We want a throw-away slide for labs that count cells on a benchtop imaging counter. Today they wash and reload glass one sample at a time, and dirty glass spoils counts. One slide should carry six separate samples that never mix. The user pipettes 20 µL into each, one after another, with an ordinary 20 or 200 µL tip (about 0.9 mm across at the end). Each sample has to spread by itself within 2 seconds, and a clumsy 25 µL mustn't spill. Samples are water-based, and rooms run from 4 to 40 °C.

The counter is fixed. Its slot has guides 25.2 mm apart, takes slides up to 2.6 mm thick and has an end stop 83.8 mm in. The optical axis is on the slot's centreline, 19.9 mm inside the mouth. Nothing drives the slide: the user pushes it in by hand and must see when each sample is in place. Leave at least 9 mm outside at the stop to pull on. Light comes from above and the camera looks up from below, so light that passes beside the samples ruins the picture, and so do scratches from bench or guides. The software assumes a sample 0.2 mm deep and takes five pictures, which need 40 mm² of even depth. Depth error may cost 3% of the count at most. People rest a finger near the outer end while the first sample is being counted; call it 3 N.

Plan on 500,000 a year at about 40 cents each, wrapped. Keep it under 7 g, because labs pay for waste by weight. We're a plastics moulder with a clean assembly room. Our presses don't fill clear plastic reliably below 1 mm, and we have no printing or coating line.

## Design

**What the counter and the user fix**

The count is cells divided by field area times depth, so depth error goes straight into the result. Three per cent of 0.2 mm is 0.006 mm, the tightest number in the job.

The slide moves only lengthwise and the optical axis is on the centreline, so all six samples must lie in one row. At the stop, the last sample sits 83.8 − 19.9 = 63.9 mm from the leading end. The other five must fit ahead of it.

The worst load is the finger. With the first sample on the axis, only 29.3 mm of slide is inside the slot. A finger 5 mm from the outer end then has a lever of 60 mm.

**Setting 0.2 mm half a million times**

Grinding a recess into glass holds the depth, but costs machine time on every slide, which doesn't suit 40 cents. A sticky spacer film between two plates is cheap, but its own thickness and its creep go into the depth, and the sample touches the adhesive.

I mould the recess into a clear polycarbonate cover and close it with a flat polycarbonate base. Acrylic could break, and its edge could cut a finger wet with sample; polycarbonate bends before it breaks. The 0.2 mm step is ground once, in one half of the cover's mould. I estimate 0.002 mm for the ground step, 0.001 for scatter of shrinkage and 0.002 for seating, 0.005 mm in all.

**Joining without touching the depth**

Glue would add thickness and could meet the sample. Ultrasonic welding needs only the two plates, but a weld that melts the faces setting the depth would lose it. So the two jobs are separated.

Lands about 0.8 mm wide wall each chamber and form the rim. They are hard stops and don't melt. Beside them run ridges 0.6 mm wide and 0.3 mm high, whose tips stand 0.1 mm beyond the lands. The tips melt until the lands seat, leaving a seam 0.2 mm wide. The melt is 0.1 × 0.2 / 2 = 0.01 mm² in section, and the pocket between ridge and land is over 0.11 mm², so it has somewhere to go.

There are seven closed seams, one round each chamber and one inside the rim. Apart from two bosses at the pegs, the rest of the cover's underside is relieved by 0.2 mm, so dust and ejector marks can't prop the plates apart.

**Six chambers in one row**

Each chamber is 6 mm along the slide and 11.2 mm across it. Turned the other way, each would need 11.2 + 2 × 1.9 = 15 mm with its ridge, and five pitches of 15 mm don't fit into 63.9 mm.

A 9 mm pitch would suit multichannel pipettes. But a 6 mm chamber with its own ridge takes 9.8 mm, and the brief asks for single loading. I use 10.9 mm, which puts the first chamber's centre 9.4 mm from the leading end. At 11.0 mm, with the last chamber held in place, the first ridge would just touch the boss for the locating peg.

**Filling, and room for a clumsy dose**

Each chamber has a half-round port of 2.7 mm radius at one end and a 5.4 × 1.3 mm vent at the other. The port's mouth is about 5.3 × 2.6 mm, an easy target for a 0.9 mm tip. Its curved edge faces the covered gap and spreads the liquid over the width. The vent is nearly as wide as the chamber, so air can leave ahead of the whole front.

Suction in the gap is 2γ cos θ / h. With plasma-treated faces at 56° that is 2 × 0.072 × 0.56 / 0.0002 = 400 Pa. Bare polycarbonate, at an estimated 82°, still gives 100 Pa. For water at 4 °C, with μ = 0.0016 Pa·s, the viscous fill time over 6.75 mm is 3μL² / (γh cos θ), about 0.03 s on treated faces and 0.1 s on bare ones.

The covered area is 66.8 − 11.4 − 6.9 = 48.5 mm², which holds 9.7 µL. Port and vent hold another 21 µL, so the brim is at about 31 µL.

**Finding each position by hand**

Six raised marks on the cover's top, 0.4 × 3 mm and 0.1 mm high, stand 19.9 mm behind their chambers. When a mark meets the slot's mouth, its chamber is on the axis. The marks need no printing, and because they are moulded in the same piece as the chambers, assembly can't shift them. The slide is 94.5 mm long, which leaves 10.7 mm outside at the stop.

**Keeping out stray light and scratches**

Ink would need a printing line. A black polyester film, 0.1 mm with its adhesive, is cut in one stroke and stuck under the base. It blocks light beside the samples and also lifts the base's windows 0.1 mm off bench and guides. On top it would do only the first job. It stays 0.1 mm inside the nominal outline, so no adhesive overhangs unless the film is placed more than 0.08 mm out.

The film's windows are 0.2 mm smaller than the chambers all round. At the chambers' own size, any error in placing the film would let light pass beside a sample and could spoil the count. The film therefore shows as a black line, 0.05 mm wide, under each vent's outer edge, which doesn't affect filling.

**Plates as thin as the presses allow**

Both plates have 1 mm walls. Blind peg holes would leave only 0.7 mm of cover over them, and grooves for marks 0.9 mm, where the presses aren't reliable. So the marks are raised and the peg holes run right through. The holes taper from 2.1 to 1.68 mm, which keeps out the pegs, 1.86 mm at the tip, if the cover is laid on upside down. Liquid spilt into a peg hole stays outside the chambers' own seams.

The stack is 0.1 + 1 + 0.2 + 1 = 2.3 mm, and the marks add 0.1 mm. Plates of 1.2 mm would make it 2.7 mm, too thick for the slot.

Moulding asks for an even wall and for draft: 1° on the edges, 3° on chambers, ports and vents, 10° on the low steps and peg holes. At an estimated 8 s a shot, one cavity for each plate needs 500,000 × 8 / 3600 = 1,100 press hours a year, so single-cavity tools are enough.

**Putting it together**

No bought parts go into it. The inner faces are plasma treated as the plates leave the mould; the shop must buy that machine.

1. The base goes into the nest with its two pegs upward.
2. The cover drops on, one peg in a round hole and one in a slot. Both pegs are 8.5 mm off the centreline on the same side, so the cover fits one way round only.
3. The plates are welded until the lands seat. The welding horn has pockets over the six marks, so that it presses on the plate and not on them.
4. Each chamber's depth is gauged optically.
5. The film is stuck on last, aligned on ports and vents.

**Check against the brief**

- Six samples that don't mix: each has its own closed seam and 4.9 mm to the next chamber. Leak tightness to be tested.
- Depth error within 3%: estimated 0.005 mm, or 2.5%. To be tested on welded slides.
- 40 mm² of even depth: about 48 mm² in the chamber, but the film's smaller windows show only 5.6 × 10.8 − 11.4 − 6.6 = 42.5 mm² of it. To be measured on cut film, since edges 0.1 mm further in leave 5.4 × 10.6 − 11.4 − 6.1 = 39.7 mm². Part of the area lies beside the port, so the counter's maker must tell us where the five pictures fall.
- 20 µL dose, 25 µL without spilling: met by volume, about 31 µL to the brim with the slide level.
- Spreads within 2 s: met by calculation, about 0.1 s at 4 °C even on untreated polycarbonate; its wetting is to be tested. Freedom from bubbles to be tested.
- Tip of 0.9 mm: met, the port's mouth is about 5.3 × 2.6 mm.
- Guides 25.2 mm apart: met. The plates are 25 mm wide, and peg play can add about 0.1 mm if the cover sits askew.
- 2.6 mm thick at most: met, 2.3 mm, or 2.4 mm over marks raised 0.1 mm.
- Visible positions, 19.9 mm to the axis: met. The last one coincides with the stop.
- 9 mm outside at the stop: met, 10.7 mm.
- Stray light and scratches: light beside the samples is blocked with the film up to (6 − 5.6) / 2 = 0.2 mm out. The film covers all but the six windows and a border of about 0.1 mm, and holds the windows 0.1 mm clear of a flat surface. Picture quality to be tested, and so are scratches on the cover's top.
- 3 N finger: 3 N × 60.2 mm = 181 N·mm. Through port and vent, the section is a 25 × 1 mm base and 21 × 1 mm of cover, which gives 10 MPa. I estimate 26 MPa at a port's corner, against 36 MPa allowed, 0.6 of polycarbonate's 60 MPa yield stress. The marks are raised here too for good reason: a groove would notch the stretched face right at the slot's mouth. To be tested. In a slot 2.6 mm high the finger can also tip the first sample up by 0.3 × 19.9 / 29.3 = 0.2 mm, and bending adds to that. Whether it stays in focus isn't shown; the camera's depth of focus has to be known first.
- 4 to 40 °C: not yet shown. Expansion changes the depth by 0.2 × 0.00007 × 36 = 0.0005 mm, which with the estimated 0.005 mm makes 0.0055 of the 0.006 mm allowed. Welded slides have to be gauged at both temperatures.
- Under 7 g: met. The polycarbonate is 4.7 cm³ × 1.2 = 5.6 g and the film 0.3 g, 5.9 g together.
- 500,000 a year: met on press time, 1,100 of a year's 8,760 hours for each plate, if the 8 s shot holds. Times for weld, gauging and film are still to be worked out.
- 40 cents: not costed; it has to be, with gauging and wrapping, before release. Two single-cavity tools, one weld, one die-cut film and no bought parts serve it; the plasma machine works against it.

Five weak spots remain. A finger near the outer end may lift the first sample out of focus. A downward push of about 4 N near the end of a slide inserted only to its first mark takes a port's corner to the allowed stress, and about 7 N takes it to yield, where the slide starts to bend for good. Polycarbonate's filling, weld and wetting need testing, and so does its softer top against scratches from the guides. Multichannel pipettes don't fit the pitch. A film placed more than 0.08 mm out can overhang the plate's edge, and beyond 0.2 mm it lets light pass beside a sample. The placing fixture must therefore hold 0.08 mm, or the film's outline must shrink.

design.py (build123d, millimetres) builds the pieces and their assembly, and ends with product, the parts list, where each made piece names the folder of its shop programs. Its other words: joins: how the copies of a body hold; order: each copy with the way it comes from, and how far; yearly: how many are made in a year; spec: the ratings, loads, sizes and flows of such a product.

FILE: design.py
from build123d import *


# Outline of both plates; x runs from the leading end to the grip end
LENGTH, WIDTH, CORNER_R = 94.5, 25, 1
WALL = 1
DEPTH = 0.2  # counting depth +-0.005, a step ground into the cover's mould
EDGE_DRAFT, CORE_DRAFT, STEP_DRAFT = 1, 3, 10
COVER_T = DEPTH + WALL

# Chambers: 9.7 uL of a 20 uL dose lie under the ceiling; the rest stands in port and vent, which can hold 21 uL
CHAMBERS, PITCH, FIRST_X = 6, 10.9, 9.4
CHAMBER_W, CHAMBER_L = 6, 11.2
CHAMBER_R = 0.3
CHAMBER_XS = [FIRST_X + i * PITCH for i in range(CHAMBERS)]
PORT_R, PORT_Y, PORT_CORNER_R = 2.7, 5.3, 0.3  # takes the end of a 20 or 200 uL pipette tip
VENT_W, VENT_L, VENT_Y, VENT_CORNER_R = 5.4, 1.3, -4.8, 0.4

# Weld: a ridge round each chamber and inside the rim melts down until the lands, which don't melt, sit on the base
LAND_W = 0.8  # hard stop that walls each chamber and forms the rim
RIDGE_W, RIDGE_H = 0.6, 0.3  # energy director of 90 degrees, as moulded
RIDGE_OFFSET = 1.6  # from chamber wall or edge; the room beside the ridge traps the melt

# Two pegs on the base locate the cover, one in a hole and one in a slot; off centre, they fit one way round only
PEG_D, PEG_H, PEG_PLAY, SLOT_PLAY = 2, 0.4, 0.1, 0.4
PEG_INSET, BOSS_D = 4, 3.4
PEG_XS, PEG_Y = [PEG_INSET, LENGTH - PEG_INSET], WIDTH / 2 - PEG_INSET

# Index ticks: raised frosted marks on the cover's top, one for each chamber; grooves would thin the wall
TICK_W, TICK_L, TICK_Y, TICK_OFFSET = 0.4, 3, -10.9, 19.9
TICK_H, TICK_FLANK = 0.1, 45
TICK_XS = [x + TICK_OFFSET for x in CHAMBER_XS]

# Mask under the base
MASK_T = 0.1  # film with its adhesive
MASK_INSET = 0.1  # keeps the adhesive inside the edge
MASK_LAP = 0.2  # film under each chamber's edge, so that a film placed slightly out still stops stray light
FLOOR_Z = MASK_T + WALL
THICKNESS = FLOOR_Z + COVER_T

# Handling
GRIP_X = LENGTH - 5  # stays outside the counter
INSERTION = TICK_XS[-1]  # travel until the last tick meets the mouth of the counter's slot


def outline(inset=0):
    with BuildSketch() as sketch, Locations((LENGTH / 2, 0)):
        RectangleRounded(LENGTH - 2 * inset, WIDTH - 2 * inset, CORNER_R)
    return sketch.sketch


def chambers(grow=0):
    with BuildSketch() as sketch, Locations([(x, 0) for x in CHAMBER_XS]):
        RectangleRounded(CHAMBER_W + 2 * grow, CHAMBER_L + 2 * grow, CHAMBER_R + grow)
    return sketch.sketch


def make_base():
    """Clear floor of the chambers; z = 0 is its inner face."""
    with BuildPart() as base:
        extrude(outline(), amount=-WALL, taper=EDGE_DRAFT)
        with BuildSketch(), Locations([(x, PEG_Y) for x in PEG_XS]):
            Circle(PEG_D / 2)
        extrude(amount=PEG_H, taper=STEP_DRAFT)
    return base.part


def cover_outside():
    """The cover's top and edges, before it is cored from below."""
    with BuildPart() as body:
        extrude(outline(), amount=COVER_T, taper=EDGE_DRAFT)
        with BuildSketch(Plane.XY.offset(COVER_T)), Locations([(x, TICK_Y) for x in TICK_XS]):
            Rectangle(TICK_W, TICK_L)
        extrude(amount=TICK_H, taper=TICK_FLANK)
    return body.part


def make_cover(welded=True):
    """Clear ceiling with the chambers, their ports and vents, and the weld ridges; z = 0 is the face of its lands."""
    ceiling = Plane.XY.offset(DEPTH)
    with BuildSketch() as port:
        Circle(PORT_R)
        split(bisect_by=Plane.XZ)
        fillet(port.vertices().group_by(Axis.Y)[-1], PORT_CORNER_R)
    with BuildPart() as cover:
        add(cover_outside())
        # Relief inside the rim, so that melt, dust and ejector marks can't hold the plates apart
        extrude(outline(LAND_W), amount=DEPTH, taper=STEP_DRAFT, mode=Mode.SUBTRACT)
        # Lands, and the chambers sunk in them
        with BuildSketch(ceiling):
            add(chambers(LAND_W))
            with Locations([(x, PEG_Y) for x in PEG_XS]):
                Circle(BOSS_D / 2)
        extrude(amount=-DEPTH, taper=STEP_DRAFT)
        extrude(chambers(), amount=DEPTH, taper=CORE_DRAFT, mode=Mode.SUBTRACT)
        # Ports and vents
        with BuildSketch(ceiling):
            with Locations([(x, PORT_Y) for x in CHAMBER_XS]):
                add(port.sketch)
            with Locations([(x, VENT_Y) for x in CHAMBER_XS]):
                RectangleRounded(VENT_W, VENT_L, VENT_CORNER_R)
        extrude(amount=WALL, taper=CORE_DRAFT, mode=Mode.SUBTRACT)
        # Hole and slot for the pegs, right through; their tops are too narrow for the pegs' tips
        with BuildSketch():
            with Locations((PEG_XS[0], PEG_Y)):
                Circle((PEG_D + PEG_PLAY) / 2)
            with Locations((PEG_XS[1], PEG_Y)):
                SlotOverall(PEG_D + SLOT_PLAY, PEG_D + PEG_PLAY)
        extrude(amount=COVER_T, taper=STEP_DRAFT, mode=Mode.SUBTRACT)
        # Weld ridges; welding takes off the tips that stand beyond the lands
        for seam in outline(RIDGE_OFFSET).wires() + chambers(RIDGE_OFFSET).wires():
            with BuildSketch(Plane(seam @ 0, x_dir=(0, 0, 1), z_dir=seam % 0)):
                Polygon((DEPTH, -RIDGE_W / 2), (DEPTH, RIDGE_W / 2), (DEPTH - RIDGE_H, 0), align=None)
            sweep(path=seam)
        if welded:
            split(bisect_by=Plane.XY)
    return cover.part


def make_mask():
    """Black film that stops stray light and holds the base's windows clear of bench and holder."""
    with BuildPart() as mask:
        with BuildSketch():
            add(outline(MASK_INSET))
            with Locations([(x, 0) for x in CHAMBER_XS]):
                Rectangle(CHAMBER_W - 2 * MASK_LAP, CHAMBER_L - 2 * MASK_LAP, mode=Mode.SUBTRACT)
        extrude(amount=MASK_T)
    return mask.part


if __name__ == "__main__":
    assembly = Compound(children=[
        Location((0, 0, FLOOR_Z)) * make_base(),  # Base-1
        Location((0, 0, FLOOR_Z)) * make_cover(),  # Cover-1
        Location((0, 0, 0)) * make_mask(),  # Mask-1
    ])

product = {
    "name": "Disposable six-chamber cell counting slide",
    "yearly": 500000,
    # The plates' inner faces are plasma treated as they leave the mould, so that they wet
    "pieces": {
        "Base": {"folder": "base", "material": "polycarbonate", "finish": "clear"},
        "Cover": {"folder": "cover", "material": "polycarbonate", "finish": "clear"},
        "Mask": {"folder": "mask", "material": "PET", "finish": "#101012 plastic"},
    },
    # One ultrasonic weld, run to the lands; each chamber's depth is then gauged optically, and the mask is stuck on
    "joins": [["Cover-1", "Base-1", "weld"], ["Mask-1", "Base-1", "glue"]],
    "order": [
        {"put": ["Base-1"]},
        {"put": ["Cover-1"], "from": [0, 0, 1], "travel": 10},
        {"put": ["Mask-1"], "from": [0, 0, -1], "travel": 10},
    ],
    "spec": {
        "size": [LENGTH, WIDTH, THICKNESS + TICK_H],
        "grams": 6,
        "mates": [],  # the counter's holder has its maker's own sizes
        "wetted": ["Base-1", "Cover-1"],
        "meets": ["water"],
        "range_c": [4, 40],
        # Capillary suction draws the sample from port to vent; aged to bare polycarbonate's 0.001 bar, it still fills in 0.1 s
        # The bore is a slit as wide as the chamber
        "flows": [{"of": "water", "bar": 0.004, "bore": DEPTH,
                   "in": [x, PORT_Y - PORT_R / 2, THICKNESS - WALL / 2],
                   "out": [x, VENT_Y, THICKNESS - WALL / 2]} for x in CHAMBER_XS],
        "loads": [
            {"on": "Base-1", "newtons": 1, "way": [0, 0, -1], "at": [FIRST_X, PORT_Y - PORT_R / 2, FLOOR_Z]},  # pipette tip
            {"on": "Cover-1", "newtons": 3, "way": [0, 0, -1], "at": [GRIP_X, 0, THICKNESS]},  # steadying finger
        ],
        # The dose is driven by the pipette's own plunger; holder and tip are not drawn, and their forces are estimates
        "acts": [
            {"act": "lift", "mate": "bench", "from": 0, "to": 50,
             "grip": "Cover-1", "at": [GRIP_X, 0, THICKNESS], "by": ["weight"],
             "curve": [[0, 0], [1, 0.06], [50, 0.06]], "source": "worked"},
            {"act": "set tip in port", "mate": "tip 200", "from": 0, "to": COVER_T,
             "hold": "Cover-1", "at": [FIRST_X, PORT_Y - PORT_R / 2, THICKNESS], "by": ["tip meets the chamber floor"],
             "curve": [[0, 0], [COVER_T - 0.02, 0], [COVER_T, 0.5]], "source": "estimated, under 1 N"},
            {"act": "push into counter", "mate": "counter's slide holder", "from": 0, "to": INSERTION,
             "grip": "Cover-1", "at": [GRIP_X, 0, THICKNESS], "by": ["friction in the holder", "end stop of the holder"],
             "curve": [[0, 0], [5, 1], [INSERTION - 1, 1.5], [INSERTION, 4]], "source": "estimated, under 5 N"},
            {"act": "pull from counter", "mate": "counter's slide holder", "from": INSERTION, "to": 0,
             "grip": "Cover-1", "at": [GRIP_X, 0, THICKNESS], "by": ["friction in the holder"],
             "curve": [[INSERTION, 2], [INSERTION - 1, 1.5], [5, 1], [0, 0]], "source": "estimated, under 5 N"},
        ],
    },
}
